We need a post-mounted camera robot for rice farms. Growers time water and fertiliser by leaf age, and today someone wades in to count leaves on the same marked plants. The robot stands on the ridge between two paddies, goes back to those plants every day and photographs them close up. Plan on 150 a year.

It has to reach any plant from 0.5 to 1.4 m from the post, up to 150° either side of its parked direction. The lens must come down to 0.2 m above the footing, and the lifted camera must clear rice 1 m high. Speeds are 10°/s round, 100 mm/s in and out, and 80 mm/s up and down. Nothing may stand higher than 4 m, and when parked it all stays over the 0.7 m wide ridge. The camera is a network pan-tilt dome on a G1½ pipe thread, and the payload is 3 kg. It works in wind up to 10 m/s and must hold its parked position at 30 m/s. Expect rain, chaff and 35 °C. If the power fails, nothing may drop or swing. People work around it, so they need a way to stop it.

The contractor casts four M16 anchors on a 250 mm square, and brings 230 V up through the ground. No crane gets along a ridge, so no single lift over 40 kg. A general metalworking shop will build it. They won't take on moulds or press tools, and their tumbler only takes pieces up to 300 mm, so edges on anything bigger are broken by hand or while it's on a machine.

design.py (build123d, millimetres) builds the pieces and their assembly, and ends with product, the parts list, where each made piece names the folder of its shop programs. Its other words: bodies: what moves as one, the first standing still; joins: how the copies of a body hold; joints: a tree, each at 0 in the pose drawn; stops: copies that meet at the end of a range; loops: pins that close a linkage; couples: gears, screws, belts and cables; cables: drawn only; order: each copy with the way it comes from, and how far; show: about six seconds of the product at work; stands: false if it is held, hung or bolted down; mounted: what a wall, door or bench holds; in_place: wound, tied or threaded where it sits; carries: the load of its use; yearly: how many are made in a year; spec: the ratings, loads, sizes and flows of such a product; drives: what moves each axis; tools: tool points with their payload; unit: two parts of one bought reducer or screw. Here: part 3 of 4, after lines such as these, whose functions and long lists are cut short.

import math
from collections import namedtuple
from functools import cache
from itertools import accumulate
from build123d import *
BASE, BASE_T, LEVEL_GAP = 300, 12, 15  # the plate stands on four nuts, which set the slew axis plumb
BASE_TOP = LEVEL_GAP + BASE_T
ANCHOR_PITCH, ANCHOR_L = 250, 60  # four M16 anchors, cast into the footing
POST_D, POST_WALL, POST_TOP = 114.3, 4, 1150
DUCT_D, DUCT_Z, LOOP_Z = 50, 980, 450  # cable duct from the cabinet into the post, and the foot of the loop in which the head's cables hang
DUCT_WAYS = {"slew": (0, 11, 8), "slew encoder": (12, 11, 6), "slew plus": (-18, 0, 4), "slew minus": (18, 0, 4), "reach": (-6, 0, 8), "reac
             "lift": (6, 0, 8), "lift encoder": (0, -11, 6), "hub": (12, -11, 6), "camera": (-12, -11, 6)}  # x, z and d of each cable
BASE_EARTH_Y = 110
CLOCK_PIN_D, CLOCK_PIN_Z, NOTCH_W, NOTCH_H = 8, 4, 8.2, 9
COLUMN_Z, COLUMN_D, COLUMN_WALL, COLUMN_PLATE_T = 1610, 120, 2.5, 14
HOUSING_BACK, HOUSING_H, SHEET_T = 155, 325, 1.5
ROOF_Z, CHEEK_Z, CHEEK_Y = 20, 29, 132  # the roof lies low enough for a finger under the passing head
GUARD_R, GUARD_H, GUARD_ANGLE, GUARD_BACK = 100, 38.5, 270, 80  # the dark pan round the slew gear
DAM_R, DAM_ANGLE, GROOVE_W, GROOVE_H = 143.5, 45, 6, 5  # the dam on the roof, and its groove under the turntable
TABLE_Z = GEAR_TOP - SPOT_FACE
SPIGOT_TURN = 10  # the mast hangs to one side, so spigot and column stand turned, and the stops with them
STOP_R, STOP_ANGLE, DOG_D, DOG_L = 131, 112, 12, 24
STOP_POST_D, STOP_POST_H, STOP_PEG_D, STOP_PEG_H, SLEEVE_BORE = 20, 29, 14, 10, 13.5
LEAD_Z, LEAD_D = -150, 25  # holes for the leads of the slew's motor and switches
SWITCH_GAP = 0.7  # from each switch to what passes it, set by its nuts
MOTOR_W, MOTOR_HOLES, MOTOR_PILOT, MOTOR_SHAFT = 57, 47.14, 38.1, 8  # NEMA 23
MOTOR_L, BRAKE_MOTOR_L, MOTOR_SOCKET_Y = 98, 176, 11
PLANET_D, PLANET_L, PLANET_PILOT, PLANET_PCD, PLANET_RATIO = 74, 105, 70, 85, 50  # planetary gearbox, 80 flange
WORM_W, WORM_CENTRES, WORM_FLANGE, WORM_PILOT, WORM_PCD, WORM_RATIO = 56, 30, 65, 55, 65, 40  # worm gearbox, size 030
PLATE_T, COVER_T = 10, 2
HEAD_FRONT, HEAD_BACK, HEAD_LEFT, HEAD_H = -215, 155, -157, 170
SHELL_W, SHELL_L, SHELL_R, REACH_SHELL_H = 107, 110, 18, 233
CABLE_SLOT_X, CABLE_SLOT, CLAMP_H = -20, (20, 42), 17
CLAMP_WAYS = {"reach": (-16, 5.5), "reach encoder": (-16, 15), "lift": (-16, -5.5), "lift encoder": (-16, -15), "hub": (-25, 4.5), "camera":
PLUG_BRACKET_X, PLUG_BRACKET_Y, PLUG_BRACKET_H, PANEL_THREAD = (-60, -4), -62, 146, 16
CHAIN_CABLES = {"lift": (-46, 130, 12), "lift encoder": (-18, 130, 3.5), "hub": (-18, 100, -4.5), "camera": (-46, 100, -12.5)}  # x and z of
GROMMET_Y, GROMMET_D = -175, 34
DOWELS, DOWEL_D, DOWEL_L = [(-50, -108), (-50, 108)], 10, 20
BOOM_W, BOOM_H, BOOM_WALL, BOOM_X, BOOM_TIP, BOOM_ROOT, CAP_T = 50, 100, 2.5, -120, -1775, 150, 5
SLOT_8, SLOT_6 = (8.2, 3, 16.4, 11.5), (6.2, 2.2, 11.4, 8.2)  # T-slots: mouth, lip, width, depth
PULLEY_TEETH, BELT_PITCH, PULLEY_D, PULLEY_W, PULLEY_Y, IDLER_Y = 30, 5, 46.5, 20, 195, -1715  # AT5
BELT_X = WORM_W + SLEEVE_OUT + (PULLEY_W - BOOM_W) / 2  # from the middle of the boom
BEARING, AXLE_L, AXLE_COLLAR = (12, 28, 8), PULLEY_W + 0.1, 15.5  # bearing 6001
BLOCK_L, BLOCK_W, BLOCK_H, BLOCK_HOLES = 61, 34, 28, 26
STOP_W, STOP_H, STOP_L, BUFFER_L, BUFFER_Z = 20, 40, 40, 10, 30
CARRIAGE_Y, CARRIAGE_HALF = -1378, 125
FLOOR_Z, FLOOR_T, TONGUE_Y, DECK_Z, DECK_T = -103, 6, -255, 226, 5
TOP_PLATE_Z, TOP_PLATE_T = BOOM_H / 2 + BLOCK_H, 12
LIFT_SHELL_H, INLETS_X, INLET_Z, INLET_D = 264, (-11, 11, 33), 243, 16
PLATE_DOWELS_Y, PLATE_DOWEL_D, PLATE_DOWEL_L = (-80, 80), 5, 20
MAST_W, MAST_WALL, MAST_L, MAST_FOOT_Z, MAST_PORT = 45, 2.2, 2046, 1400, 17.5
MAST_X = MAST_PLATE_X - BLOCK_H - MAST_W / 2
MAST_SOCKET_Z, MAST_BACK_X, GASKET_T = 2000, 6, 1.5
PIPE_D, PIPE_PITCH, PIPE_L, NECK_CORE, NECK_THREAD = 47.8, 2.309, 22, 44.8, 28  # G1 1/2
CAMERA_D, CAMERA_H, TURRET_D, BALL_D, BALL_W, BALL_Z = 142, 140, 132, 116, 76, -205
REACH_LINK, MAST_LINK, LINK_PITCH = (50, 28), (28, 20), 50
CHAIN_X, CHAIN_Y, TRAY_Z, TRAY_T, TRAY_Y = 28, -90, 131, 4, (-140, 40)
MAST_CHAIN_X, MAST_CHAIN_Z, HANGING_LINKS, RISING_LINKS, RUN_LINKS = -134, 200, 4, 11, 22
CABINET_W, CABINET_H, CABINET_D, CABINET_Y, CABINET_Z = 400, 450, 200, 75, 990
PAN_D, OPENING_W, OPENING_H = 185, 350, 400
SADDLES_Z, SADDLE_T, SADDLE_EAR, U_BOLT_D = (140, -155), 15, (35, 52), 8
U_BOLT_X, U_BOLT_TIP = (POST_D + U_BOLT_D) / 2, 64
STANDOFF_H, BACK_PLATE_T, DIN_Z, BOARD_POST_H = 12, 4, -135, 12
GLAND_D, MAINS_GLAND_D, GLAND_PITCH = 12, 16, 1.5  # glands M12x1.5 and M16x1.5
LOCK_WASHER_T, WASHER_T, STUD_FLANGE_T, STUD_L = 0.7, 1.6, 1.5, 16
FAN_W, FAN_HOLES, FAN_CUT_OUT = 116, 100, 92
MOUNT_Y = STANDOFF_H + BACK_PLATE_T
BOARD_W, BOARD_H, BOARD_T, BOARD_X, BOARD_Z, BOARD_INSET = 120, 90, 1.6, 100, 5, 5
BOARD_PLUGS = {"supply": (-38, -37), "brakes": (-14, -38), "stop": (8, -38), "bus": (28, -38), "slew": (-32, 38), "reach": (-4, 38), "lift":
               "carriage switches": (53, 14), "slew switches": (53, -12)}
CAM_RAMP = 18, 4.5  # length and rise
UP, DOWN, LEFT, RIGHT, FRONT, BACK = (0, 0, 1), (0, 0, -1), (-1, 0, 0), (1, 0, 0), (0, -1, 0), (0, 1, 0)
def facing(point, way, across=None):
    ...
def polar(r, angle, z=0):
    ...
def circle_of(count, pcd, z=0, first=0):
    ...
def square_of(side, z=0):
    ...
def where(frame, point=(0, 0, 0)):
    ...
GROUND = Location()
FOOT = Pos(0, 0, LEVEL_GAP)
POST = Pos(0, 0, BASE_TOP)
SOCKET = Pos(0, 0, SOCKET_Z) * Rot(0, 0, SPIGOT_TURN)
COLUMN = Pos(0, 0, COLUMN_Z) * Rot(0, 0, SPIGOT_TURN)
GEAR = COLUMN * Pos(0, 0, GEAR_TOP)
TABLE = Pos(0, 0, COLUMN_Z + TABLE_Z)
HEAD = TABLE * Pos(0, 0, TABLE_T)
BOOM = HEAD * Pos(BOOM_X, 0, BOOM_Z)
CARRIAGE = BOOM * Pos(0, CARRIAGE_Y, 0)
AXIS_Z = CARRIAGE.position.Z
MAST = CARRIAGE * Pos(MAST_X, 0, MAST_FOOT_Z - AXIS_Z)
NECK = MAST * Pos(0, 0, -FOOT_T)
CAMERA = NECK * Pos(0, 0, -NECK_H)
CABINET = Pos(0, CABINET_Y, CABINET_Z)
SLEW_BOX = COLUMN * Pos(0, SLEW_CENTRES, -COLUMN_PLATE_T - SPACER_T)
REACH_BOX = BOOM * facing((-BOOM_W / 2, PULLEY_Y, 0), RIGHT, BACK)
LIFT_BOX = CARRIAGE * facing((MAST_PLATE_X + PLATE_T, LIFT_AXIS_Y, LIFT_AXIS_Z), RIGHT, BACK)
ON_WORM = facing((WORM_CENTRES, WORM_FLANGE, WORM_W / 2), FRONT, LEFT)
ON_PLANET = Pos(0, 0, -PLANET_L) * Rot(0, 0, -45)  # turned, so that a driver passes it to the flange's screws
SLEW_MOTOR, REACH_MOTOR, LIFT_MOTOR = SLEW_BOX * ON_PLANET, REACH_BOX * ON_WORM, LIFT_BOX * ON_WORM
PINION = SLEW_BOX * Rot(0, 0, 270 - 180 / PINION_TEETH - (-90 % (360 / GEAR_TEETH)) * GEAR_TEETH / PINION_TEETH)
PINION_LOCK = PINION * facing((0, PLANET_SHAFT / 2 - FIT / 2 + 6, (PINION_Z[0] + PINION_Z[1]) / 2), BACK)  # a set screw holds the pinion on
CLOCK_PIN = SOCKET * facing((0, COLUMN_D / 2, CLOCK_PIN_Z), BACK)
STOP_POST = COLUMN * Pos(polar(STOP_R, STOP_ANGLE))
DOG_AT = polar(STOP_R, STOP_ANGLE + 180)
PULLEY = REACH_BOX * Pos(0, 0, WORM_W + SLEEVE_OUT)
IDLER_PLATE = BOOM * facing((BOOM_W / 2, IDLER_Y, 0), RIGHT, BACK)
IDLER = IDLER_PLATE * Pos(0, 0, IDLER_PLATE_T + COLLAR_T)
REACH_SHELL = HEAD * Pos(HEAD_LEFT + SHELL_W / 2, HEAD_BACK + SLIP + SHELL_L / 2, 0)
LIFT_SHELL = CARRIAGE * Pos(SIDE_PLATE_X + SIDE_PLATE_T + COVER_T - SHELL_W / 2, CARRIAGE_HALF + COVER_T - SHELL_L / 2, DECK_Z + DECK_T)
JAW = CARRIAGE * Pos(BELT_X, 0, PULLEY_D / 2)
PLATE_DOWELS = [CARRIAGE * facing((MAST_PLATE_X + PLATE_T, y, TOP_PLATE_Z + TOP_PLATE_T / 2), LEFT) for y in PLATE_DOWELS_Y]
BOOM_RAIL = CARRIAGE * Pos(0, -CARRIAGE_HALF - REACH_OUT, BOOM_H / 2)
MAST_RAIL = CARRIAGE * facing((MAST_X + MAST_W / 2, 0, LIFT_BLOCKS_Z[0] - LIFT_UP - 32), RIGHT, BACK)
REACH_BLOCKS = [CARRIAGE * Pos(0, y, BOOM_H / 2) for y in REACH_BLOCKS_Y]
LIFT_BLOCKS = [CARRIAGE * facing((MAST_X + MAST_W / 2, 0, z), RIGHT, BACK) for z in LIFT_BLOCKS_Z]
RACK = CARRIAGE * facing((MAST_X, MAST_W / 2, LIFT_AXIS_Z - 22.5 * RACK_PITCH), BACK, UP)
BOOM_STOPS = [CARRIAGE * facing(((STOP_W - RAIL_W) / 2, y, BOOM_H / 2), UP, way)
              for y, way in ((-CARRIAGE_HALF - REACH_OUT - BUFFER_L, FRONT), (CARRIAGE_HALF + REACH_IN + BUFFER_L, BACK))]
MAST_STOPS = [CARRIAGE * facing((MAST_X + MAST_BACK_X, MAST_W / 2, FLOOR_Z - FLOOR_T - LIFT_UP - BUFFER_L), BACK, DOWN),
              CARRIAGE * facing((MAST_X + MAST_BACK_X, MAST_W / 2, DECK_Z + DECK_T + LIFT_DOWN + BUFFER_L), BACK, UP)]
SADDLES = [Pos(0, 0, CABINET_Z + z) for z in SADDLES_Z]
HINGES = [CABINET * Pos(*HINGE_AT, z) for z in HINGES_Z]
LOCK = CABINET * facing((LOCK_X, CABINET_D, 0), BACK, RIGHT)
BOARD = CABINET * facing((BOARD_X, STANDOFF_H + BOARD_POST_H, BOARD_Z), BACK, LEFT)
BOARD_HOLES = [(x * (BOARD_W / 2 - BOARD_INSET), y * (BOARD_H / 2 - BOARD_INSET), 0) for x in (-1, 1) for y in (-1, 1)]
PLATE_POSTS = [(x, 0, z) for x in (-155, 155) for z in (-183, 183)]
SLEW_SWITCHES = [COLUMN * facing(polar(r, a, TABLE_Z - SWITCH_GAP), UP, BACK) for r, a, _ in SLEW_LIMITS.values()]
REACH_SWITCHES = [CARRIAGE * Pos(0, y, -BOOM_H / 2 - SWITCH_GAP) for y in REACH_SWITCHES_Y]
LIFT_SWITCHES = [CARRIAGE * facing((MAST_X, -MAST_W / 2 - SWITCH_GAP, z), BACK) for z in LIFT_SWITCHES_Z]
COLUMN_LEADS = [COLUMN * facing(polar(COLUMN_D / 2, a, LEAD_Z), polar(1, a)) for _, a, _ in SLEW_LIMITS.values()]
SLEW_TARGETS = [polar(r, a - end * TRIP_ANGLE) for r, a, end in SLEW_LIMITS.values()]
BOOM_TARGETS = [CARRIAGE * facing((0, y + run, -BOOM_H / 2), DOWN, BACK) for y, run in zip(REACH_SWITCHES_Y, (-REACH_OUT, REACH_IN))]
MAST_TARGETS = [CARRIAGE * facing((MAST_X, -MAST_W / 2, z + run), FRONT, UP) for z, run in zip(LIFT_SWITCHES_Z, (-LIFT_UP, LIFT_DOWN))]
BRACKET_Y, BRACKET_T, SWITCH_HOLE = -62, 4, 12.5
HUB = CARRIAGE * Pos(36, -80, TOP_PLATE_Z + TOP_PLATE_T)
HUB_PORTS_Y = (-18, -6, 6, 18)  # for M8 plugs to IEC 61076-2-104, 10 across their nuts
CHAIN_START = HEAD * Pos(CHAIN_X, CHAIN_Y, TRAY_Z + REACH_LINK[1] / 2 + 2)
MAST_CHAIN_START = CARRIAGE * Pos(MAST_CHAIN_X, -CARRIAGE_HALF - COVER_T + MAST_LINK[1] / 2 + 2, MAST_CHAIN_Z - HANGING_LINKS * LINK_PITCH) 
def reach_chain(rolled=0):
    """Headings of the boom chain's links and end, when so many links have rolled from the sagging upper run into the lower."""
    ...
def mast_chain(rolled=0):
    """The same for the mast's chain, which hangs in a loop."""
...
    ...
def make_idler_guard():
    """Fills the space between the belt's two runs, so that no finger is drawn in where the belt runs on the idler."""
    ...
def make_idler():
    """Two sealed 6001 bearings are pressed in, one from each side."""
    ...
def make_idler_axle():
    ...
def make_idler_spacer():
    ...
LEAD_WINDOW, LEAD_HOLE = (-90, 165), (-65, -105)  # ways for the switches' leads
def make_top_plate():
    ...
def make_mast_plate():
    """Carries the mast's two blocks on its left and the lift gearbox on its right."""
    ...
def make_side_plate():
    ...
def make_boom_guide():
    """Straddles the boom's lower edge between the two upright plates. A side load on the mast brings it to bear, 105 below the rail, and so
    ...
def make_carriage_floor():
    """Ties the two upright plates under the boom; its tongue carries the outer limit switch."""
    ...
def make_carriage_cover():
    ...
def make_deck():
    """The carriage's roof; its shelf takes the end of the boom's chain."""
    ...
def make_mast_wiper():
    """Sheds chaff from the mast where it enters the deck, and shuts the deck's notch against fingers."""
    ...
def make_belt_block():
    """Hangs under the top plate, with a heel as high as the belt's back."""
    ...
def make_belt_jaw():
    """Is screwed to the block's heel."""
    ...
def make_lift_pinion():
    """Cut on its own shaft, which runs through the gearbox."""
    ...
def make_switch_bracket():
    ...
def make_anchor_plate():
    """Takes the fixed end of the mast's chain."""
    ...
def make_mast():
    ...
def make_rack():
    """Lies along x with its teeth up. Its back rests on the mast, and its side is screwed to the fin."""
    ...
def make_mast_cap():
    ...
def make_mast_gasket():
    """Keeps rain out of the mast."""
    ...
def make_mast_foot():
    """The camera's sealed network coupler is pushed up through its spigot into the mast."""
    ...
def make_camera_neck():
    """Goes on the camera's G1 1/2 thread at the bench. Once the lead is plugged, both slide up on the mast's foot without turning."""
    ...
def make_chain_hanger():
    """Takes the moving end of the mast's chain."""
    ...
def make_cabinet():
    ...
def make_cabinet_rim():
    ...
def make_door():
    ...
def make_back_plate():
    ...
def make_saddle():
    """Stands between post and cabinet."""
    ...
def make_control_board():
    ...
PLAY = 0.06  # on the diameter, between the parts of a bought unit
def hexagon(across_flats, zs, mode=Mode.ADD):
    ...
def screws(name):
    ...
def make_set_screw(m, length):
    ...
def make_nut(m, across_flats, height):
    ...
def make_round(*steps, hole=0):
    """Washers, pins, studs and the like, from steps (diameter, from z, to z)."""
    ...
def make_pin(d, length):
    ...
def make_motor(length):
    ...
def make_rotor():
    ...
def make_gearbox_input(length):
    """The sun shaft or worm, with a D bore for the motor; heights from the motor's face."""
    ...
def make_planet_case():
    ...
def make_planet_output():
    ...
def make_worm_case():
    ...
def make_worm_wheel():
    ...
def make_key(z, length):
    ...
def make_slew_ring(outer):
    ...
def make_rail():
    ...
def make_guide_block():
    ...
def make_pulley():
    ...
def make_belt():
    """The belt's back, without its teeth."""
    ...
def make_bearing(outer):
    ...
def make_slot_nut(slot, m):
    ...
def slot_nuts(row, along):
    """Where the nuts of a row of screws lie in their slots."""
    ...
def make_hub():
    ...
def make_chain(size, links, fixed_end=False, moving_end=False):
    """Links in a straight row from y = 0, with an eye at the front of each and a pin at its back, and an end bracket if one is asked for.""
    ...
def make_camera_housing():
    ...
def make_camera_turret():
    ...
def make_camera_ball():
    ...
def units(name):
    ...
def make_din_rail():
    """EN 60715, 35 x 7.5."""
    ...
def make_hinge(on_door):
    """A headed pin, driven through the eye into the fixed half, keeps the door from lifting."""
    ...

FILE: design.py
def make_lock(spindle):
    """A lug on the spindle runs a quarter turn in the body."""
    with BuildPart() as part:
        if spindle:
            boss(13, (-18, 5))
            block((0, 8), both(3), (-10, -6))
            block(both(8), both(8), (-21.8, -18))
            block(both(2), both(8), (1, 5), CUT)
            bore(5, (-22, -9))
        else:
            boss(22, (-17.9, 0))
            block(both(19.9), both(22), (-18, 0), Mode.INTERSECT)
            boss(28, (0, 5))
            bore(13 + PLAY, (-18, 5))
            block((0, 8.2), both(3 + PLAY), (-10.05, -5.95), CUT)
            block(both(3 + PLAY), (0, 8.2), (-10.05, -5.95), CUT)
            with Locations((0, 0, -10.05)):
                Cylinder(8.2, 4.1, 90, align=None, mode=CUT)
    return part.part


def make_lock_cam():
    """Cranked, so that it bears on the back of the cabinet's rim; its ramp leads, and draws the door onto the seal."""
    face, (run, rise) = PAN_D - CABINET_D, CAM_RAMP
    with BuildPart() as part:
        with BuildSketch(Plane.XZ):
            Polygon((-9.5, -22), (16, -22), (24, face - 4), (29, face - 4), (29, face), (23, face), (15, -18), (-9.5, -18), align=None)
        extrude(amount=9.5, both=True)
        with BuildSketch(Plane.YZ.offset(29)):
            Polygon((9.5, face), (1, face), (1 - run, face - rise), (1 - run, face - rise - 4), (1, face - 4), (9.5, face - 4), align=None)
        extrude(amount=16)
        block(both(8.1), both(8.1), (-22, -18), CUT)
    return part.part


@cache
def make_u_bolt():
    with BuildPart() as part:
        with BuildLine() as path:
            CenterArc((0, 0), U_BOLT_X, 180, 180)
            for x in both(2 * U_BOLT_X):
                Line((x, 0), (x, U_BOLT_TIP))
        with BuildSketch(facing((U_BOLT_X, U_BOLT_TIP, 0), FRONT)):
            Circle(U_BOLT_D / 2)
        sweep(path=path.wire())
    return part.part


@cache
def make_lock_nut():
    with BuildPart() as part:
        add(make_nut(8, 13, 6.8))
        revolve(lathed((8, 6.8), (12.2, 6.8), (10.4, 9.2), (8, 9.2)), Axis.Z)
    return part.part


def make_duct():
    with BuildPart() as part:
        add(make_round((DUCT_D + 8, -3, 0), (DUCT_D, 0, 31)))
        for x, z, d in DUCT_WAYS.values():
            bore(d, (-3, 31), [(x, z)])
    return part.part


def make_cable_clamp():
    """Grips and seals each cable, and stands as a collar above the head base."""
    with BuildPart() as part:
        with BuildSketch():
            RectangleRounded(28, 70, 4)
        extrude(amount=CLAMP_H)
        for way, (x, y) in CLAMP_WAYS.items():
            bore(DUCT_WAYS[way][2], (0, CLAMP_H), [(x - CABLE_SLOT_X, y)])
        clearance(CLAMP, "Cable clamp screw")
    return part.part


@cache
def make_panel_socket():
    with BuildPart() as part:
        boss(PANEL_THREAD, (-9, 0))
        hexagon(19, (0, 4))
        boss(14, (4, 14))
    return part.part


@cache
def make_filter(fan):
    """A louvred frame: the fan stands behind one, and a rain hood over the other. Its gasket and the porous mat behind its louvres are drawn as one with it."""
    with BuildPart() as part:
        with BuildSketch():
            RectangleRounded(FAN_W, FAN_W, 5)
        extrude(amount=12 if fan else 25)
        with BuildSketch():
            RectangleRounded(FAN_CUT_OUT - 1, FAN_CUT_OUT - 1, 5)
        extrude(amount=-38 if fan else -12)
        with BuildSketch(Plane.XY.offset(-40)), GridLocations(0, 10, 1, 8):
            Rectangle(76, 6)
        extrude(amount=55, mode=CUT)
        block(both(80), both(80), (0, 6))
        if not fan:
            block(both(80), (-40, FAN_W), (12, 23), CUT)
        bore(4, (0, 9), square_of(FAN_HOLES))
    return part.part


def make_door_seal():
    """16 high when free."""
    with BuildPart() as part:
        with BuildSketch(Plane.XZ):
            RectangleRounded(OPENING_W + 34, OPENING_H + 34, 12)
            RectangleRounded(OPENING_W + 6, OPENING_H + 6, 5, mode=CUT)
        extrude(amount=PAN_D + 2 * SHEET_T - CABINET_D)
    return part.part


@cache
def make_gland(m, hole):
    with BuildPart() as part:
        revolve(lathed((0, -8), (m, -8), (m, 5.5), (m + 4.7, 5.5), (m + 4.7, 16), (m, 22), (0, 22)), Axis.Z)
        hexagon(1.25 * m, (0, 3.5))
        bore(hole, (-8, 22))
    return part.part


def make_grommet(d, hole, wall=COVER_T):
    return make_round((d, -wall, 0), (d + 4, 0, 2), (d + 4, -wall - 2, -wall), hole=hole)


ANCHORS = [Pos(p) for p in square_of(ANCHOR_PITCH)]
SWITCHES = SLEW_SWITCHES + REACH_SWITCHES + LIFT_SWITCHES
SWITCH_WALLS = [(-TABLE_Z, COLUMN_PLATE_T)] * 2 + [(FLOOR_Z + BOOM_H / 2, FLOOR_T)] * 2 + [(BRACKET_Y + BRACKET_T + MAST_W / 2, BRACKET_T)] * 2
SWITCH_NUTS = [s * Pos(0, 0, z + SWITCH_GAP - behind * (t + 6)) for behind in (0, 1) for s, (z, t) in zip(SWITCHES, SWITCH_WALLS)]
BOOM_NUTS = [place for row in ("Boom screw", "Boom foot screw", "Idler plate screw") for place in slot_nuts(row, BACK)] + BOOM_TARGETS
MAST_NUTS = slot_nuts("Hanger screw", UP) + MAST_TARGETS
SHAFT_ENDS = [SCREWS[row].seats[0] * Pos(0, 0, -1.5) for row in ("Pulley screw", "Lift pinion screw")]
CLINCH_NUTS = [seat * Pos(0, 0, -SCREWS[row].grip) * Rot(180, 0, 0) for row in ("Anchor plate screw", "Cover clip screw", "Glider screw") for seat in SCREWS[row].seats]
U_BOLT_LEGS = [facing((x, SADDLE_EAR[1], 0), BACK) for x in both(2 * U_BOLT_X)]
STUD_FLANGES = [place * Pos(0, 0, STUD_FLANGE_T) for place in EARTH_STUDS]
DOOR = CABINET * Pos(0, CABINET_D, 0) * Rot(180, 0, 0)
BEARINGS = [IDLER, IDLER * Pos(0, 0, PULLEY_W - BEARING[2])]

if __name__ == "__main__":
    assembly = Compound(children=[
        FOOT * make_base_plate(),  # Base plate-1
        POST * make_post(),  # Post-1
        *[POST * Rot(0, 0, a) * Pos(POST_D / 2, 0, 0) * make_gusset() for a in (45, 135, 225, 315)],  # Gusset
        *[place * Pos(0, 0, ANCHOR_L) * make_round((16, -ANCHOR_L, 0)) for place in ANCHORS],  # Anchor
        *[place * Pos(0, 0, LEVEL_GAP - 3 - 8) * make_nut(16, 24, 8) for place in ANCHORS],  # Levelling nut
        *[place * Pos(0, 0, z) * make_round((30, 0, 3), hole=17) for z in (BASE_TOP, LEVEL_GAP - 3) for place in ANCHORS],  # Anchor washer
        *[place * Pos(0, 0, BASE_TOP + 3) * make_nut(16, 24, 14.8) for place in ANCHORS],  # Anchor nut
        *[place * Pos(0, 0, BASE_TOP + 3 + 14.8) * make_nut(16, 24, 8) for place in ANCHORS],  # Anchor lock nut
        SOCKET * make_post_spigot(),  # Post spigot-1
        CLOCK_PIN * Pos(0, 0, -12) * make_pin(CLOCK_PIN_D, 12),  # Clocking pin-1
        SOCKET * make_column_socket(),  # Column socket-1
        COLUMN * make_column(),  # Column-1
        *[place * make_grommet(LEAD_D, 20, 4.5) for place in COLUMN_LEADS],  # Column grommet
        COLUMN * make_column_plate(),  # Column plate-1
        COLUMN * make_slew_housing(),  # Slew housing-1
        COLUMN * Pos(0, 0, 2 - HOUSING_H) * make_housing_floor(),  # Housing floor-1
        COLUMN * Pos(0, 0, ROOF_Z) * make_housing_roof(),  # Housing roof-1
        COLUMN * Pos(0, 0, ROOF_Z) * Rot(0, 0, 90 - DAM_ANGLE / 2) * make_roof_dam(),  # Roof dam-1
        STOP_POST * make_stop_post(),  # Stop post-1
        STOP_POST * Pos(0, 0, STOP_POST_H) * make_round((STOP_POST_D, 0, STOP_PEG_H), hole=SLEEVE_BORE),  # Stop sleeve-1
        SLEW_BOX * make_planet_case(),  # Planetary case-1
        SLEW_MOTOR * make_gearbox_input(PLANET_L - 30),  # Planetary input-1
        SLEW_BOX * make_gearbox_spacer(),  # Gearbox spacer-1
        PINION * make_planet_output(),  # Planetary output-1
        *[place * make_motor(BRAKE_MOTOR_L) for place in (SLEW_MOTOR, LIFT_MOTOR)],  # Brake motor
        *[place * make_rotor() for place in (SLEW_MOTOR, LIFT_MOTOR)],  # Brake motor rotor
        PINION * make_slew_pinion(),  # Slew pinion-1
        PINION_LOCK * make_set_screw(6, 6),  # Pinion screw-1
        *[place * make_round((20, 0, 1.5), hole=5.3) for place in SHAFT_ENDS],  # Shaft washer
        COLUMN * make_guard_floor(),  # Guard floor-1
        COLUMN * Pos(0, 0, SHEET_T) * Rot(0, 0, 270 - GUARD_ANGLE / 2) * make_guard_rim(),  # Guard rim-1
        COLUMN * make_bearing_seat(),  # Bearing seat-1
        COLUMN * make_slew_ring(False),  # Slew ring inner-1
        COLUMN * make_slew_ring(True),  # Slew ring outer-1
        GEAR * make_ring_gear(),  # Ring gear-1
        TABLE * make_turntable(),  # Turntable-1
        *[TABLE * Pos(p) * make_pin(DOWEL_D, 14) for p in SLEW_TARGETS],  # Slew target
        HEAD * Pos(DOG_AT) * Pos(0, 0, -DOG_L) * make_pin(DOG_D, DOG_L),  # Slew dog-1
        *[HEAD * Pos(*p, -DOWEL_L / 2) * make_pin(DOWEL_D, DOWEL_L) for p in DOWELS],  # Dowel
        *[place * make_round((12, -70, 0)) for place in SWITCHES],  # Switch
        *[place * make_nut(12, 18, 6) for place in SWITCH_NUTS],  # Switch nut
        HEAD * make_head_base(),  # Head base-1
        HEAD * make_head_web(),  # Head web-1

        CLAMP * make_cable_clamp(),  # Cable clamp-1
        HEAD * make_plug_bracket(),  # Plug bracket-1
        *[place * make_panel_socket() for place in HEAD_SOCKETS + [MAST_SOCKET]],  # Panel socket
        HEAD * make_hood(),  # Hood-1
        *[HEAD * Pos(0, y, 0) * make_hood_end() for y in (HEAD_FRONT + COVER_T, HEAD_BACK)],  # Hood end
        REACH_SHELL * make_reach_shell(),  # Reach shell-1
        *[place * Pos(0, 0, h) * make_shell_lid() for place, h in ((REACH_SHELL, REACH_SHELL_H), (LIFT_SHELL, LIFT_SHELL_H))],  # Shell lid
        HEAD * make_chain_tray(),  # Chain tray-1
        HEAD * make_chain_glider(),  # Chain glider-1
        GROMMET * make_grommet(GROMMET_D, 28),  # Hood grommet-1
        BOOM * make_boom(),  # Boom-1
        BOOM * Pos(0, BOOM_TIP, 0) * make_boom_cap(),  # Boom cap-1
        *[place * make_slot_nut(SLOT_8, 6) for place in BOOM_NUTS],  # Boom nut
        *[place * Pos(0, 0, 10 - SLOT_8[3]) * make_set_screw(6, 10) for place in BOOM_TARGETS],  # Boom target screw
        *[place * make_rail() for place in (BOOM_RAIL, MAST_RAIL)],  # Rail
        *[place * make_guide_block() for place in REACH_BLOCKS + LIFT_BLOCKS],  # Guide block
        *[place * make_stop_block() for place in BOOM_STOPS + MAST_STOPS],  # Stop block
        *[place * facing((0, 0, BUFFER_Z), LEFT) * make_round((15, 0, BUFFER_L), (5, -10, 0)) for place in BOOM_STOPS + MAST_STOPS],  # Buffer
        *[place * make_worm_case() for place in (REACH_BOX, LIFT_BOX)],  # Worm case
        *[place * make_gearbox_input(99) for place in (REACH_MOTOR, LIFT_MOTOR)],  # Worm
        *[place * make_worm_wheel() for place in (REACH_BOX, LIFT_BOX)],  # Worm wheel
        REACH_MOTOR * make_motor(MOTOR_L),  # Reach motor-1
        REACH_MOTOR * make_rotor(),  # Reach motor rotor-1
        REACH_BOX * make_reach_shaft(),  # Reach shaft-1
        REACH_BOX * make_key(44, 56),  # Reach key-1
        PULLEY * make_pulley(),  # Pulley-1
        BOOM * Pos(BELT_X, 0, 0) * make_belt(),  # Belt-1
        IDLER_PLATE * make_idler_plate(),  # Idler plate-1
        IDLER_PLATE * make_idler_guard(),  # Idler guard-1
        IDLER * make_idler_axle(),  # Idler axle-1
        IDLER * make_idler(),  # Idler-1
        IDLER * Pos(0, 0, BEARING[2]) * make_idler_spacer(),  # Idler spacer-1
        *[place * make_bearing(False) for place in BEARINGS],  # Bearing inner
        *[place * make_bearing(True) for place in BEARINGS],  # Bearing outer
        IDLER * Pos(0, 0, AXLE_L) * make_round((16, 0, WASHER_T), hole=6.4),  # Idler washer-1
        CARRIAGE * make_top_plate(),  # Top plate-1
        CARRIAGE * make_mast_plate(),  # Mast plate-1
        *[place * Pos(0, 0, -PLATE_DOWEL_L / 2) * make_pin(PLATE_DOWEL_D, PLATE_DOWEL_L) for place in PLATE_DOWELS],  # Plate dowel
        CARRIAGE * make_side_plate(),  # Side plate-1
        CARRIAGE * make_boom_guide(),  # Boom guide-1
        CARRIAGE * make_carriage_floor(),  # Carriage floor-1
        CARRIAGE * Pos(*LEAD_HOLE, FLOOR_Z) * make_round((20, 0, 2), (16, -FLOOR_T, 0), (17, -FLOOR_T - 1.5, -FLOOR_T), hole=11),  # Floor grommet-1
        CARRIAGE * make_carriage_cover(),  # Carriage cover-1
        CARRIAGE * make_deck(),  # Deck-1
        LIFT_SHELL * make_lift_shell(),  # Lift shell-1
        *[place * make_grommet(INLET_D, 9) for place in SHELL_INLETS],  # Shell grommet
        CARRIAGE * Pos(MAST_X, 0, DECK_Z + DECK_T) * make_mast_wiper(),  # Mast wiper-1
        JAW * make_belt_block(),  # Belt block-1
        JAW * make_belt_jaw(),  # Belt jaw-1
        LIFT_BOX * make_lift_pinion(),  # Lift pinion-1
        LIFT_BOX * make_key(20, 36),  # Lift key-1
        CARRIAGE * make_switch_bracket(),  # Switch bracket-1
        HUB * make_hub(),  # Switch hub-1
        CARRIAGE * make_anchor_plate(),  # Anchor plate-1
        *[place * make_round((5.4, -0.9, 0), (7.9, 0, 2), hole=4) for place in CLINCH_NUTS],  # Clinch nut
        MAST * make_mast(),  # Mast-1
        RACK * make_rack(),  # Rack-1
        *[place * make_slot_nut(SLOT_6, 5) for place in MAST_NUTS],  # Mast nut
        *[place * Pos(0, 0, 8 - SLOT_6[3]) * make_set_screw(5, 8) for place in MAST_TARGETS],  # Mast target screw
        MAST * Pos(0, 0, MAST_L) * make_mast_gasket(),  # Mast gasket-1
        MAST * Pos(0, 0, MAST_L + GASKET_T) * make_mast_cap(),  # Mast cap-1
        MAST * make_mast_foot(),  # Mast foot-1
        NECK * make_camera_neck(),  # Camera neck-1
        NECK_LOCK * make_set_screw(5, 5),  # Neck set screw-1
        HANGER * make_chain_hanger(),  # Chain hanger-1
        CAMERA * make_camera_housing(),  # Camera housing-1
        CAMERA * make_camera_turret(),  # Camera turret-1
        CAMERA * Pos(0, 0, BALL_Z) * make_camera_ball(),  # Camera ball-1
        CHAIN_START * make_chain(REACH_LINK, 0, fixed_end=True),  # Boom chain start-1
        *[place * make_chain(REACH_LINK, 1) for place in REACH_LINKS],  # Boom chain link
        CHAIN_END * make_chain(REACH_LINK, 0, moving_end=True),  # Boom chain end-1
        MAST_CHAIN_START * Pos(0, -HANGING_LINKS * LINK_PITCH, 0) * make_chain(MAST_LINK, HANGING_LINKS, fixed_end=True),  # Mast chain start-1
        *[place * make_chain(MAST_LINK, 1) for place in MAST_LINKS],  # Mast chain link
        MAST_RUN * make_chain(MAST_LINK, RUN_LINKS, moving_end=True),  # Mast chain end-1
        CABINET * make_cabinet(),  # Cabinet-1
        CABINET * Pos(0, PAN_D, 0) * make_cabinet_rim(),  # Cabinet rim-1
        DOOR * make_door(),  # Door-1
        CABINET * Pos(0, PAN_D + SHEET_T, 0) * make_door_seal(),  # Door seal-1
        *[place * make_hinge(False) for place in HINGES],  # Hinge pin half
        *[place * make_hinge(True) for place in HINGES],  # Hinge eye half
        *[place * make_round((5, -20, 30), (9, 30, 33)) for place in HINGES],  # Hinge pin
        LOCK * make_lock(False),  # Lock body-1
        LOCK * make_lock(True),  # Lock spindle-1
        LOCK * make_lock_cam(),  # Lock cam-1
        *[place * Pos(0, 0, -SHEET_T - 5) * make_nut(22, 27, 5) for place in (LOCK, STOP_BUTTON)],  # Panel nut
        *[place * make_saddle() for place in SADDLES],  # Saddle
        *[place * make_u_bolt() for place in SADDLES],  # U-bolt
        *[place * leg * make_lock_nut() for place in SADDLES for leg in U_BOLT_LEGS],  # U-bolt nut
        *[seat * Pos(0, 0, -WASHER_T) * make_round((12, 0, WASHER_T), hole=6.4) for seat in SCREWS["Saddle screw"].seats],  # Sealing washer
        *[CABINET * facing(p, BACK) * make_round((10, SHEET_T, STANDOFF_H), hole=6) for p in PLATE_POSTS],  # Plate standoff
        CABINET * make_back_plate(),  # Back plate-1
        CABINET * Pos(0, MOUNT_Y, DIN_Z) * make_din_rail(),  # DIN rail-1
        *[BOARD * Pos(p) * Pos(0, 0, -BOARD_POST_H) * make_round((4.2, 0, BOARD_POST_H), hole=3) for p in BOARD_HOLES],  # Board standoff
        BOARD * make_control_board(),  # Control board-1
        *units("Motor supply"),  # Motor supply
        *units("Image computer"),  # Image computer
        *units("Stepper driver"),  # Stepper driver
        *units("Terminal block"),  # Terminal block
        *units("Breaker"),  # Breaker
        *units("Surge arrester"),  # Surge arrester
        *units("Control supply"),  # Control supply
        *units("Contactor"),  # Contactor
        *units("Power injector"),  # Power injector
        *units("Router"),  # Router
        STOP_BUTTON * make_round((20, -45, -14), (22, -14, 0), (30, 0, 8), (18, 8, 14), (40, 14, 24)),  # Stop button-1
        ANTENNA * make_round((16, -12, 0), (50, 0, 18)),  # Antenna-1
        MAINS_GLAND * make_gland(MAINS_GLAND_D, 8),  # Mains gland-1
        EARTH_GLAND * make_gland(GLAND_D, 6),  # Gland-1
        FAN * make_filter(True),  # Filter fan-1
        OUTLET * make_filter(False),  # Outlet filter-1
        *[place * Pos(0, 0, -SHEET_T - 5) * make_nut(MAINS_GLAND_D, 22, 5) for place in (MAINS_GLAND, ANTENNA)],  # Mains gland nut
        EARTH_GLAND * Pos(0, 0, -SHEET_T - 6) * make_nut(GLAND_D, 18, 6),  # Gland nut-1
        *[place * make_round((14, 0, STUD_FLANGE_T), (6, 0, STUD_L)) for place in EARTH_STUDS],  # Earth stud
        *[place * Pos(0, 0, LOCK_WASHER_T) * make_nut(6, 10, 5.2) for place in STUD_FLANGES],  # Earth nut
        *[place * make_round((11, 0, LOCK_WASHER_T), hole=6.4) for place in (*STUD_FLANGES, POST * Pos(0, BASE_EARTH_Y, 0))],  # Earth washer
        DUCT * make_duct(),  # Duct-1
        *screws("Earth screw"),  # Earth screw
        *screws("Socket screw"),  # Socket screw
        *screws("Slew motor screw"),  # Slew motor screw
        *screws("Slew gearbox screw"),  # Slew gearbox screw
        *screws("Stop post screw"),  # Stop post screw
        *screws("Ring screw"),  # Ring screw
        *screws("Guard screw"),  # Guard screw
        *screws("Turntable screw"),  # Turntable screw
        *screws("Housing screw"),  # Housing screw
        *screws("Head screw"),  # Head screw
        *screws("Web screw"),  # Web screw
        *screws("Cable clamp screw"),  # Cable clamp screw
        *screws("Plug bracket screw"),  # Plug bracket screw
        *screws("Boom foot screw"),  # Boom foot screw
        *screws("Boom screw"),  # Boom screw
        *screws("Boom rail screw"),  # Boom rail screw
        *screws("Boom stop screw"),  # Boom stop screw
        *screws("Boom cap screw"),  # Boom cap screw
        *screws("Reach motor screw"),  # Reach motor screw
        *screws("Reach gearbox screw"),  # Reach gearbox screw
        *screws("Pulley screw"),  # Pulley screw
        *screws("Idler plate screw"),  # Idler plate screw
        *screws("Idler guard screw"),  # Idler guard screw
        *screws("Tension screw"),  # Tension screw
        *screws("Idler screw"),  # Idler screw
        *screws("Hood screw"),  # Hood screw
        *screws("Reach shell screw"),  # Reach shell screw
        *screws("Skirt screw"),  # Skirt screw
        *screws("Tray screw"),  # Tray screw
        *screws("Glider screw"),  # Glider screw
        *screws("Reach block screw"),  # Reach block screw
        *screws("Belt block screw"),  # Belt block screw
        *screws("Jaw screw"),  # Jaw screw
        *screws("Lift block screw"),  # Lift block screw
        *screws("Mast plate screw"),  # Mast plate screw
        *screws("Side plate screw"),  # Side plate screw
        *screws("Floor screw"),  # Floor screw
        *screws("Guide screw"),  # Guide screw
        *screws("Lift motor screw"),  # Lift motor screw
        *screws("Lift gearbox screw"),  # Lift gearbox screw
        *screws("Lift pinion screw"),  # Lift pinion screw
        *screws("Bracket screw"),  # Bracket screw
        *screws("Hub screw"),  # Hub screw
        *screws("Cover screw"),  # Cover screw
        *screws("Deck screw"),  # Deck screw
        *screws("Lift shell screw"),  # Lift shell screw
        *screws("Wiper screw"),  # Wiper screw
        *screws("Shelf screw"),  # Shelf screw
        *screws("Anchor plate screw"),  # Anchor plate screw
        *screws("Cover clip screw"),  # Cover clip screw
        *screws("Mast clip screw"),  # Mast clip screw
        *screws("Chain anchor screw"),  # Chain anchor screw
        *screws("Mast rail screw"),  # Mast rail screw
        *screws("Rack screw"),  # Rack screw
        *screws("Mast stop screw"),  # Mast stop screw
        *screws("Mast cap screw"),  # Mast cap screw
        *screws("Mast foot screw"),  # Mast foot screw
        *screws("Neck screw"),  # Neck screw
        *screws("Hanger screw"),  # Hanger screw
        *screws("Chain top screw"),  # Chain top screw
        *screws("Saddle screw"),  # Saddle screw
        *screws("Filter screw"),  # Filter screw
        *screws("Lock screw"),  # Lock screw
        *screws("Back plate screw"),  # Back plate screw
        *screws("Unit screw"),  # Unit screw
        *screws("DIN rail screw"),  # DIN rail screw
        *screws("Board screw"),  # Board screw
    ])

# ---------------------------------------------------------------- the product


def one(*names):
    return [f"{name}-1" for name in names]


def some(name, *numbers):
    """some("Rail", 2) is the second copy, and some("Gusset", 1, 4) the first to the fourth."""
    return [f"{name}-{k}" for k in range(numbers[0], numbers[-1] + 1)]


def made(name, material, finish):
    return {name: {"folder": name.lower().replace(" ", "_"), "material": material, "finish": finish}}


def bought(name, material, finish, grams, *threads):
    return {"bought": name, "material": material, "finish": finish, "grams": grams, **({"threads": [t for some_threads in threads for t in some_threads]} if threads else {})}


def threads(male, d, pitch, zs, places=(GROUND,)):
    return [{"male": male, "d": d, "pitch": pitch, "from": where(place, (0, 0, zs[0])), "to": where(place, (0, 0, zs[1]))} for place in places]


def at(points, frame=GROUND):
    return [frame * Pos(p) for p in points]


def motor_threads(place):
    return threads(False, 4, 0.7, (0, 9), at(square_of(MOTOR_HOLES), place))


def hinge(name, on, frame, **more):
    return {"name": name, "type": "hinge", "on": on, "moves": name, "at": where(frame), "axis": list(frame.z_axis.direction), **more}


def put(copies, way, travel=60):
    return {"put": copies, "from": list(way), "travel": travel}


def inside(copies):
    """In through the cabinet's opening, and down."""
    return {"put": copies, "path": [[0, 0, 40], [0, 150, 0]]}


def screw_in(*rows):
    """A step for each way that the heads of these rows face."""
    steps = []
    for name in rows:
        ways = [tuple(round(v, 4) for v in seat.z_axis.direction) for seat in SCREWS[name].seats]
        steps += [put([f"{name}-{k + 1}" for k, w in enumerate(ways) if w == way], way, SCREWS[name].length + SCREWS[name].sunk + 2) for way in dict.fromkeys(ways)]
    return steps


def aside(name, steps, way, travel):
    return [{"group": name, "steps": steps}, put([f"@{name}"], way, travel)]


# Each chain is a row of hinges from its fixed end; the pin of its moving end closes the loop.
# The stops inside the links are not drawn, and the links of the mast's chain that never reach its loop stand as two stiff runs.
CHAINS = {"boom chain": (reach_chain, REACH_LINKS, "boom"), "mast chain": (mast_chain, MAST_LINKS, "carriage")}
SLACK_HINGES = {"boom chain": (2, 9), "mast chain": (4, 11)}
LINK_BENDS = {"boom chain": 62, "mast chain": 32}


def chain_bodies(name):
    return {f"{name} {k + 1}": some(f"{name.capitalize()} link", k + 1) for k in range(len(CHAINS[name][1]))}


def bends(headings):
    return [b - a for a, b in zip([0, *headings], headings)]


def chain_joints(name):
    shape, places, root = CHAINS[name]
    return [hinge(f"{name} {k + 1}", f"{name} {k}" if k else root, place * facing((0, 0, 0), RIGHT), limp=True, range=[round(-2 - bend, 1), round(LINK_BENDS[name] - bend, 1)])
            for k, (place, bend) in enumerate(zip(places, bends(shape())))]


def rolled_chain(name, rolled):
    """Angles of a chain's hinges when it has rolled on by so many links; two of them take up the rest."""
    shape, places, _ = CHAINS[name]
    links = [k for k in range(len(places)) if k not in SLACK_HINGES[name]]
    return {f"{name} {k + 1}": round(bends(shape(rolled))[k] - bends(shape())[k], 2) for k in links}


def reach_step(rolled, slew):
    reach = CHAIN_END.position.Y - laid(CHAIN_START, reach_chain(rolled))[-1].position.Y
    return {"move": {"slew": slew, "reach": round(reach, 1), **rolled_chain("boom chain", rolled)}, "seconds": 0.3, "steady": True}


def lift_step(rolled):
    return {"move": {"lift": -2 * LINK_PITCH * rolled, **rolled_chain("mast chain", rolled)}, "seconds": 0.2, "steady": True}


def lead(body, frame, d, *corners):
    """A cable's points on one body: straight between corners, which are rounded to three diameters."""
    points = [Vector(where(frame, p)) for p in corners]
    way = [(b - a).normalized() for a, b in zip(points, points[1:])]
    route = [(points[0], way[0])]
    for k in range(1, len(points) - 1):
        room = min((points[k] - points[k - 1]).length / (1 if k == 1 else 2), (points[k + 1] - points[k]).length / (1 if k == len(points) - 2 else 2))
        back = min(3 * d * math.tan(math.radians(way[k - 1].get_angle(way[k]) / 2)) + 1, room - 0.5)
        route += [(points[k] - way[k - 1] * back, way[k - 1]), (points[k] + way[k] * back, way[k])]
    return [[body, [round(v, 1) for v in p], [round(v, 3) for v in w]] for p, w in route + [(points[-1], way[-1])]]


def through_chain(name, x):
    return [[f"{name} {k + 1}", [round(v, 1) for v in where(place, (x, LINK_PITCH / 2, 0))], [round(v, 3) for v in place.y_axis.direction]]
            for k, place in enumerate(CHAINS[name][1])]


def terminal(name, dx=0, dz=0, copy=0):
    """A terminal on the front of a unit or of the board, in the cabinet's frame."""
    if name in BOARD_PLUGS:
        return tuple(where(CABINET.inverse() * BOARD, (*BOARD_PLUGS[name], BOARD_T + 7)))
    unit = {**PANEL_UNITS, **RAIL_UNITS}[name]
    return unit.places[copy][0] + dx, MOUNT_Y + unit.depth, unit.places[copy][1] + dz


def cable(d, through, finish="black rubber"):
    return {"d": d, "finish": finish, "through": through}


def wire(start, end, y, finish, d=4):
    return cable(d, lead("post", CABINET, d, start, (start[0], y, start[2]), (end[0], y, end[2]), end), finish)


def into_post(start, way, *onward):
    """From a terminal through its way in the duct, and on inside the post."""
    x, z, d = DUCT_WAYS[way]
    z += DUCT_Z
    sx, sy, sz = where(CABINET, start)
    return lead("post", GROUND, d, (sx, sy, sz), (sx, CABINET_Y + 150, sz), (x, CABINET_Y + 150, z), (x, onward[0][1], z), *onward)


def to_slew_room(start, way, angle, *onward):
    """Through a drip loop, up the post's wall, and out of the column."""
    x, low, height, wall = DUCT_WAYS[way][0], DUCT_Z - 120, COLUMN_Z + LEAD_Z, polar(36, angle + SPIGOT_TURN)[:2]
    return cable(DUCT_WAYS[way][2], into_post(start, way, (x, -20, low), (*wall, low), (*wall, height), (*polar(100, angle + SPIGOT_TURN)[:2], height), *onward))


def to_head(start, way, *onward):
    """Down the post into a hanging loop, and up through the head's clamp: 1.2 m of each cable share the twist, 153 degrees a metre."""
    x, _, d = DUCT_WAYS[way]
    up = CLAMP_WAYS[way]
    return cable(d, into_post(start, way, (x, 20, LOOP_Z), (x, -30, LOOP_Z), (x, -30, LOOP_Z + 100)) + lead("boom", HEAD, d, (*up, -70), *onward))


def to_socket(start, way):
    (x, z, _), up = CHAIN_CABLES[way], CLAMP_WAYS[way]
    return to_head(start, way, (*up, 45), (x, up[1], z), (x, PLUG_BRACKET_Y + 5, z))


def to_reach_motor(start, way, side):
    low, socket = (where(HEAD.inverse(), plug(REACH_MOTOR, MOTOR_L, side, out)) for out in (50, 0))
    return to_head(start, way, (*CLAMP_WAYS[way], low[2]), ((BOOM_X + low[0]) / 2, 90, low[2]), low, socket)


def to_carriage(way, *onward):
    """From its socket out of the hood, through the boom's chain, and off the deck's shelf."""
    (x, z, lane), d, chain_z = CHAIN_CABLES[way], DUCT_WAYS[way][2], TRAY_Z + REACH_LINK[1] / 2
    head = lead("boom", HEAD, d, (x, PLUG_BRACKET_Y - 18, z), (x, -105, z), (-46, GROMMET_Y, chain_z + 0.7 * lane), (CHAIN_X + lane, GROMMET_Y, chain_z + 0.7 * lane),
                (CHAIN_X + lane, CHAIN_Y - 20, chain_z + 2))
    return head + through_chain("boom chain", lane) + off_shelf(d, lane, *onward)


def to_lift_motor(way, side):
    low, socket = (where(CARRIAGE.inverse(), plug(LIFT_MOTOR, BRAKE_MOTOR_L, side, out)) for out in (140, 0))
    return cable(DUCT_WAYS[way][2], to_carriage(way, (low[0], -60, INLET_Z), low, socket))


def off_shelf(d, lane, *onward):
    x, z = CHAIN_X - BOOM_X + lane, CHAIN_END.position.Z - AXIS_Z
    return lead("carriage", CARRIAGE, d, (x, -150, z), (x, -180 - lane, z), (85, -180 - lane, z + 10), *onward)


def to_hub(k, *corners):
    y, z, port = LEAD_WINDOW[0] + (5 if k % 2 else -5), LEAD_WINDOW[1] + (5 if k < 2 else -5), HUB.position.Y - CARRIAGE_Y + HUB_PORTS_Y[k]
    return cable(4, lead("carriage", CARRIAGE, 4, *corners, (corners[-1][0], corners[-1][1], z), (-52, y, z), (-10, y, z), (36, port, z),
                         (36, port, TOP_PLATE_Z + TOP_PLATE_T + 28)))


def plug(frame, length, side, out=0):
    """In front of a motor's socket: side 1 for phases and brake, -1 for the encoder."""
    return where(frame, (MOTOR_W / 2 + 9, side * MOTOR_SOCKET_Y, 38 - length + out))


STEEL, SHEET, ALU, ALU_SHEET, STAINLESS = "mild steel S235", "steel DC01", "aluminium 6061-T6", "aluminium 5052-H32", "stainless steel 304"
WHITE, BRIGHT = "white paint", "aluminium"
BRAKE_MOTOR = "closed-loop stepper motor NEMA 23, IP65, 3 N m, 48 V 4.2 A, with 1000-line encoder and 24 V spring-applied 2 N m brake"
PLAIN_MOTOR = "closed-loop stepper motor NEMA 23, IP65, 2 N m, 48 V 4 A, with 1000-line encoder"
PLANETARY = "planetary gearbox, 80 flange, 50:1, 120 N m, IP65, on taper rollers for 5.5 kN on its shaft"
WORM_BOX, IDLER_BEARING = "worm gearbox, size 030, 40:1, self-locking at rest, 18 N m", "stainless ball bearing 6001-2RS, 12 x 28 x 8, sealed on both sides"
SLEW_RING, PTZ = "crossed-roller bearing RU124G, 80 x 165 x 22, sealed", "PTZ dome camera IP66, 25 W over its network cable, with pan and tilt servo motors"
BOOM_CHAIN, MAST_CHAIN = "snap-open drag chain 23 x 38, R50", "snap-open drag chain 15 x 16, R100"
DOOR_HINGE, DOOR_LOCK = "weld-on hinge 60 with stop, for a driven pin", "quarter-turn lock M22, IP65"
SLEW_SWITCH_AT = [where(s, (0, 0, -70)) for s in SLEW_SWITCHES]
EARTH_TIP = where(CABINET.inverse() * EARTH_STUDS[0], (0, 0, STUD_L))
FILTER_THREADS = threads(False, 4, 0.7, (0, 9), at(square_of(FAN_HOLES)))
MOTOR_CABLES = {axis: ((axis, 0, 1), (f"{axis} encoder", 20, -1)) for axis in ("slew", "reach", "lift")}  # way, height on the driver, and side on the motor
MAST_CHAIN_Y, RUN_Y = MAST_CHAIN_START.position.Y - CARRIAGE_Y, MAST_RUN.position.Y - CARRIAGE_Y
BODIES = {
    "post": [],
    "slew rotor": one("Brake motor rotor", "Planetary input"),
    "slew pinion": one("Planetary output", "Slew pinion", "Pinion screw"),
    "boom": one("Slew ring outer", "Ring gear", "Turntable", "Slew dog", "Head base", "Head web", "Cable clamp", "Plug bracket", "Hood", "Reach shell", "Shell lid", "Chain tray",
                "Chain glider", "Hood grommet", "Boom", "Boom cap", "Rail", "Worm case", "Reach motor", "Belt", "Idler plate", "Idler guard", "Idler axle", "Idler spacer", "Idler washer",
                "Boom chain start")
    + some("Panel socket", 1, 4) + some("Clinch nut", 4, 5) + some("Boom nut", 1, len(BOOM_NUTS))
    + [copy for name in ("Slew target", "Dowel", "Hood end", "Boom target screw", "Stop block", "Buffer", "Bearing inner") for copy in some(name, 1, 2)],
    "reach rotor": one("Reach motor rotor", "Worm"),
    "pulley": one("Worm wheel", "Reach shaft", "Reach key", "Pulley", "Shaft washer"),
    "idler": one("Idler") + some("Bearing outer", 1, 2),
    "carriage": one("Top plate", "Mast plate", "Side plate", "Carriage floor", "Floor grommet", "Carriage cover", "Deck", "Lift shell", "Mast wiper", "Belt block", "Belt jaw",
                    "Boom guide", "Switch bracket", "Switch hub", "Anchor plate", "Mast chain start", "Boom chain end")
    + some("Guide block", 1, 4) + some("Switch", 3, 6) + some("Switch nut", 3, 6) + some("Switch nut", 9, 12) + some("Shell grommet", 1, 3) + some("Clinch nut", 1, 3)
    + some("Plate dowel", 1, 2) + ["Shell lid-2", "Worm case-2", "Brake motor-2"],
    "lift rotor": ["Brake motor rotor-2", "Worm-2"],
    "lift pinion": one("Lift pinion", "Lift key") + ["Worm wheel-2", "Shaft washer-2"],
    "mast": one("Mast", "Rack", "Mast gasket", "Mast cap", "Mast foot", "Camera neck", "Neck set screw", "Chain hanger", "Mast chain end", "Camera housing") + ["Rail-2", "Panel socket-5"]
    + some("Mast nut", 1, 4) + some("Mast target screw", 1, 2) + some("Stop block", 3, 4) + some("Buffer", 3, 4),
    "pan": one("Camera turret"),
    "tilt": one("Camera ball"),
    "door": one("Door", "Door seal", "Lock body", "Panel nut") + some("Hinge eye half", 1, 2) + ["Earth stud-2", "Earth nut-2", "Earth washer-2"],
    "lock": one("Lock spindle", "Lock cam"),
}

product = {
    "name": "Post-mounted rice monitoring robot",
    "yearly": 150,
    "pieces": {
        **{k: v for material, finish, names in (
            (STEEL, WHITE, ("Base plate", "Post", "Gusset", "Post spigot", "Column socket", "Column", "Column plate")),
            (SHEET, WHITE, ("Cabinet", "Cabinet rim", "Door")),
            ("alloy steel 42CrMo4", "blackened steel", ("Ring gear", "Slew pinion")),
            ("steel C45", "zinc steel", ("Bearing seat", "Stop post", "Reach shaft", "Lift pinion", "Rack")),
            (STAINLESS, "stainless steel", ("Idler axle", "Idler spacer")),
            (ALU, WHITE, ("Turntable", "Head base", "Head web", "Side plate", "Carriage floor", "Saddle")),
            (ALU, "black paint", ("Boom cap",)),
            (ALU, BRIGHT, ("Gearbox spacer", "Stop block", "Idler plate", "Idler", "Top plate", "Mast plate", "Belt block", "Belt jaw", "Mast cap", "Mast foot", "Camera neck")),
            ("aluminium 6063-T6", BRIGHT, ("Boom", "Mast")),
            (ALU_SHEET, WHITE, ("Slew housing", "Housing floor", "Housing roof", "Roof dam", "Hood", "Hood end", "Reach shell", "Lift shell", "Shell lid", "Chain tray",
                                "Carriage cover", "Deck")),
            (ALU_SHEET, BRIGHT, ("Switch bracket", "Plug bracket", "Chain hanger", "Back plate")),
            (ALU_SHEET, "#5a5f66 paint", ("Anchor plate",)),
            (ALU_SHEET, "dark grey paint", ("Guard floor", "Guard rim")),
            ("acetal (POM)", "dark grey plastic", ("Mast wiper", "Idler guard")),
            ("acetal (POM)", "white plastic", ("Boom guide", "Chain glider")),
            ("rubber EPDM", "black rubber", ("Mast gasket",)),
            ("FR4", "green plastic", ("Control board",)),
        ) for name in names for k, v in made(name, material, finish).items()},
        **{name: {"bought": f"{row.standard} M{row.m}x{row.length}", "finish": "stainless steel"} for name, row in SCREWS.items()},
        **{name: {"bought": standard} for name, standard in {
            "Anchor": f"ROD M16x{ANCHOR_L}", "Anchor washer": "ISO7089 M16", "Anchor nut": "ISO4032 M16", "Anchor lock nut": "ISO4035 M16", "Levelling nut": "ISO4035 M16",
            "Dowel": "ISO2338 10x20", "Plate dowel": "ISO2338 5x20", "Clocking pin": "ISO2338 8x12", "Switch nut": "ISO4035 M12x1",
            "Boom target screw": "ISO4026 M6x10", "Mast target screw": "ISO4026 M5x8", "Neck set screw": "ISO4026 M5x5", "Pinion screw": "ISO4026 M6x6",
            "Clinch nut": "CLINCH M4", "Board standoff": "STANDOFF M3x12", "Gland": "GLAND M12", "Gland nut": "ISO4035 M12x1.5",
            "U-bolt nut": "ISO7040 M8", "Sealing washer": "NYLON M6", "Earth nut": "ISO4032 M6"}.items()},
        **{name: bought(unit.bought, "PC-ABS V0" if "plastic" in unit.finish else ALU, unit.finish, unit.grams) for name, unit in {**PANEL_UNITS, **RAIL_UNITS}.items()},
        "Brake motor": bought(BRAKE_MOTOR, "steel", "black paint", 1750),
        "Brake motor rotor": bought(BRAKE_MOTOR, "steel", "steel", 350),
        "Reach motor": bought(PLAIN_MOTOR, "steel", "black paint", 950),
        "Reach motor rotor": bought(PLAIN_MOTOR, "steel", "steel", 280),
        "Planetary case": bought(PLANETARY, "steel", BRIGHT, 2400, motor_threads(ON_PLANET)),
        "Planetary input": bought(PLANETARY, "steel", "steel", 100),

        "Planetary output": bought(PLANETARY, "steel", "steel", 780),
        "Worm case": bought(WORM_BOX, ALU, BRIGHT, 800, threads(False, 6, 1, (0, 12), at(circle_of(4, WORM_PCD, 0, 45))), motor_threads(ON_WORM)),
        "Worm": bought(WORM_BOX, "steel", "steel", 120),
        "Worm wheel": bought(WORM_BOX, "phosphor bronze", "bronze", 280),
        "Slew ring inner": bought(SLEW_RING, "bearing steel 100Cr6", "steel", 1150),
        "Slew ring outer": bought(SLEW_RING, "bearing steel 100Cr6", "steel", 1450),
        "Slew target": bought("grooved pin ISO 8740 10 x 14", "steel", "zinc steel", 9),
        "Slew dog": bought("grooved pin ISO 8740 12 x 24", "steel", "zinc steel", 21),
        "Stop sleeve": bought("buffer sleeve 20 x 13.5 x 10, 90 Shore A", "rubber NBR", "black rubber", 2),
        "Bearing inner": bought(IDLER_BEARING, "stainless steel 420", "stainless steel", 7),
        "Bearing outer": bought(IDLER_BEARING, "stainless steel 420", "stainless steel", 15),
        "Rail": bought("profile rail HGR15 x 1450, corrosion-protected", "bearing steel 100Cr6", "steel", 2100),
        "Guide block": bought("linear ball guide block HGH15CA, sealed", "bearing steel 100Cr6", "steel", 180,
                              threads(False, 4, 0.7, (0, -5), at(square_of(BLOCK_HOLES, BLOCK_H)))),
        "Pulley": bought("timing pulley 30 AT5 for a 16 belt, bore 14 with keyway", ALU, BRIGHT, 85),
        "Belt": bought("endless timing belt 16 AT5 3970, steel-corded polyurethane", "TPU", "#e8e0c4 plastic", 220),
        "Reach key": bought("parallel key DIN 6885 A 5 x 5 x 56", "steel C45", "steel", 11),
        "Lift key": bought("parallel key DIN 6885 A 5 x 5 x 36", "steel C45", "steel", 7),
        "Shaft washer": bought("large washer 5.3 x 20 x 1.5", STAINLESS, "stainless steel", 3),
        "Idler washer": bought("large washer 6.4 x 16 x 1.6", STAINLESS, "stainless steel", 2),
        "Boom nut": bought("slot nut M6 for slot 8", "steel", "zinc steel", 11, threads(False, 6, 1, (-0.6, -8.5))),
        "Mast nut": bought("slot nut M5 for slot 6", "steel", "zinc steel", 6, threads(False, 5, 0.8, (-0.6, -6.7))),
        "Buffer": bought("rubber buffer 15 x 10 with M5 stud", "rubber EPDM", "black rubber", 6, threads(True, 5, 0.8, (0, -10))),
        "Switch": bought("flush inductive switch M12, 24 V PNP normally closed, 2.5 mm, ferrous only, IP67", "brass C360", "nickel", 35, threads(True, 12, 1, (-2, -64))),
        "Switch hub": bought("four-port M8 sensor distributor 24 V, IP67", "PA6-GF30", "black plastic", 70),
        "Camera housing": bought(PTZ, "aluminium A380", WHITE, 1100, threads(True, PIPE_D, PIPE_PITCH, (PIPE_L, 0))),
        "Camera turret": bought(PTZ, "PC", "black plastic", 400),
        "Camera ball": bought(PTZ, "PC", "black plastic", 450),
        "Boom chain start": bought(f"fixed end bracket of {BOOM_CHAIN}", "PA6-GF30", "black plastic", 25),
        "Boom chain link": bought(f"link of {BOOM_CHAIN}", "PA6-GF30", "black plastic", 24),
        "Boom chain end": bought(f"moving end bracket of {BOOM_CHAIN}", "PA6-GF30", "black plastic", 25),
        "Mast chain start": bought(f"fixed end and four links of {MAST_CHAIN}", "PA6-GF30", "black plastic", 65),
        "Mast chain link": bought(f"link of {MAST_CHAIN}", "PA6-GF30", "black plastic", 13),
        "Mast chain end": bought(f"moving end and 22 links of {MAST_CHAIN}", "PA6-GF30", "black plastic", 300),
        "Hood grommet": bought("cable grommet 34", "rubber EPDM", "white rubber", 4),
        "Shell grommet": bought("cable grommet 16", "rubber EPDM", "black rubber", 1),
        "Column grommet": bought("cable grommet 25", "rubber EPDM", "black rubber", 2),
        "Floor grommet": bought("push-in cable bush 16 for a 6 wall", "rubber EPDM", "black rubber", 1),
        "Cable clamp": bought("split cable entry frame with strain relief for six cables, IP65", "PA6", "black plastic", 35),
        "Panel socket": bought("keyed panel socket with M16x1.5 thread, IP67", "brass C360", "nickel", 22, threads(True, PANEL_THREAD, GLAND_PITCH, (0, -9))),
        "Earth washer": bought("toothed lock washer DIN 6798 A M6", "spring steel", "zinc steel", 0.3),
        "Plate standoff": bought("tapped weld stud M6, 10 x 10.5", STEEL, "steel", 4, threads(False, 6, 1, (STANDOFF_H, SHEET_T))),
        "Earth stud": bought("earth weld stud M6 x 16 with a flange of 14", STEEL, "copper", 5, threads(True, 6, 1, (STUD_FLANGE_T, STUD_L))),
        "U-bolt": bought("U-bolt pipe clamp M8 for 114.3 tube", STAINLESS, "stainless steel", 125, threads(True, U_BOLT_D, 1.25, (U_BOLT_TIP - SADDLE_EAR[1], -20), U_BOLT_LEGS)),
        "Duct": bought("slit sealing grommet 50 for ten cables", "rubber EPDM", "black rubber", 65),
        "Mains gland": bought("cable gland M16x1.5, IP68", "PA6", "grey plastic", 8, threads(True, MAINS_GLAND_D, GLAND_PITCH, (0, -8))),
        "Mains gland nut": bought("gland lock nut M16x1.5", "PA6", "grey plastic", 1.3, threads(False, MAINS_GLAND_D, GLAND_PITCH, (0, 5))),
        "Filter fan": bought("filter fan 24 V 4 W, 50 m3/h, IP55, for a cut-out of 92", "PC-ABS V0", "light grey plastic", 220, FILTER_THREADS),
        "Outlet filter": bought("outlet filter with rain hood, IP55, for a cut-out of 92", "PC-ABS V0", WHITE, 150, FILTER_THREADS),
        "Hinge pin half": bought(DOOR_HINGE, STEEL, WHITE, 35),
        "Hinge eye half": bought(DOOR_HINGE, STEEL, WHITE, 25),
        "Hinge pin": bought("round-head grooved pin 5 x 50", STAINLESS, "stainless steel", 9),
        "Lock body": bought(DOOR_LOCK, "zinc", "chrome", 40, threads(True, 22, 1.5, (0, -17.9))),
        "Lock spindle": bought(DOOR_LOCK, "zinc", "chrome", 20, threads(False, 5, 0.8, (-21.8, -10))),
        "Lock cam": bought("cranked cam 45 with lead-in ramp, for a quarter-turn lock", "steel", "zinc steel", 30),
        "Panel nut": bought("panel nut M22x1.5", "brass C360", "nickel", 10, threads(False, 22, 1.5, (0, 5))),
        "Door seal": bought("self-adhesive hollow EPDM foam seal 14 x 16, 0.04 N a mm", "foam", "black rubber", 45),
        "DIN rail": bought("DIN rail 35 x 7.5 x 310", "galvanised steel DX51D", "zinc steel", 100),
        "Stop button": bought("latching emergency stop switch 22, 24 V 3 A, two normally closed contacts, IP65", "PA6", "red plastic", 60, threads(True, 22, 1.5, (0, -14))),
        "Antenna": bought("4G puck antenna with M16 stud, IP67", "ASA", "black plastic", 70, threads(True, 16, 1.5, (0, -12))),
    },
    "bodies": {
        **{body: copies + [copy for name, row in SCREWS.items() if row.body == body for copy in some(name, 1, len(row.seats))] for body, copies in BODIES.items()},
        **chain_bodies("boom chain"), **chain_bodies("mast chain"),
    },
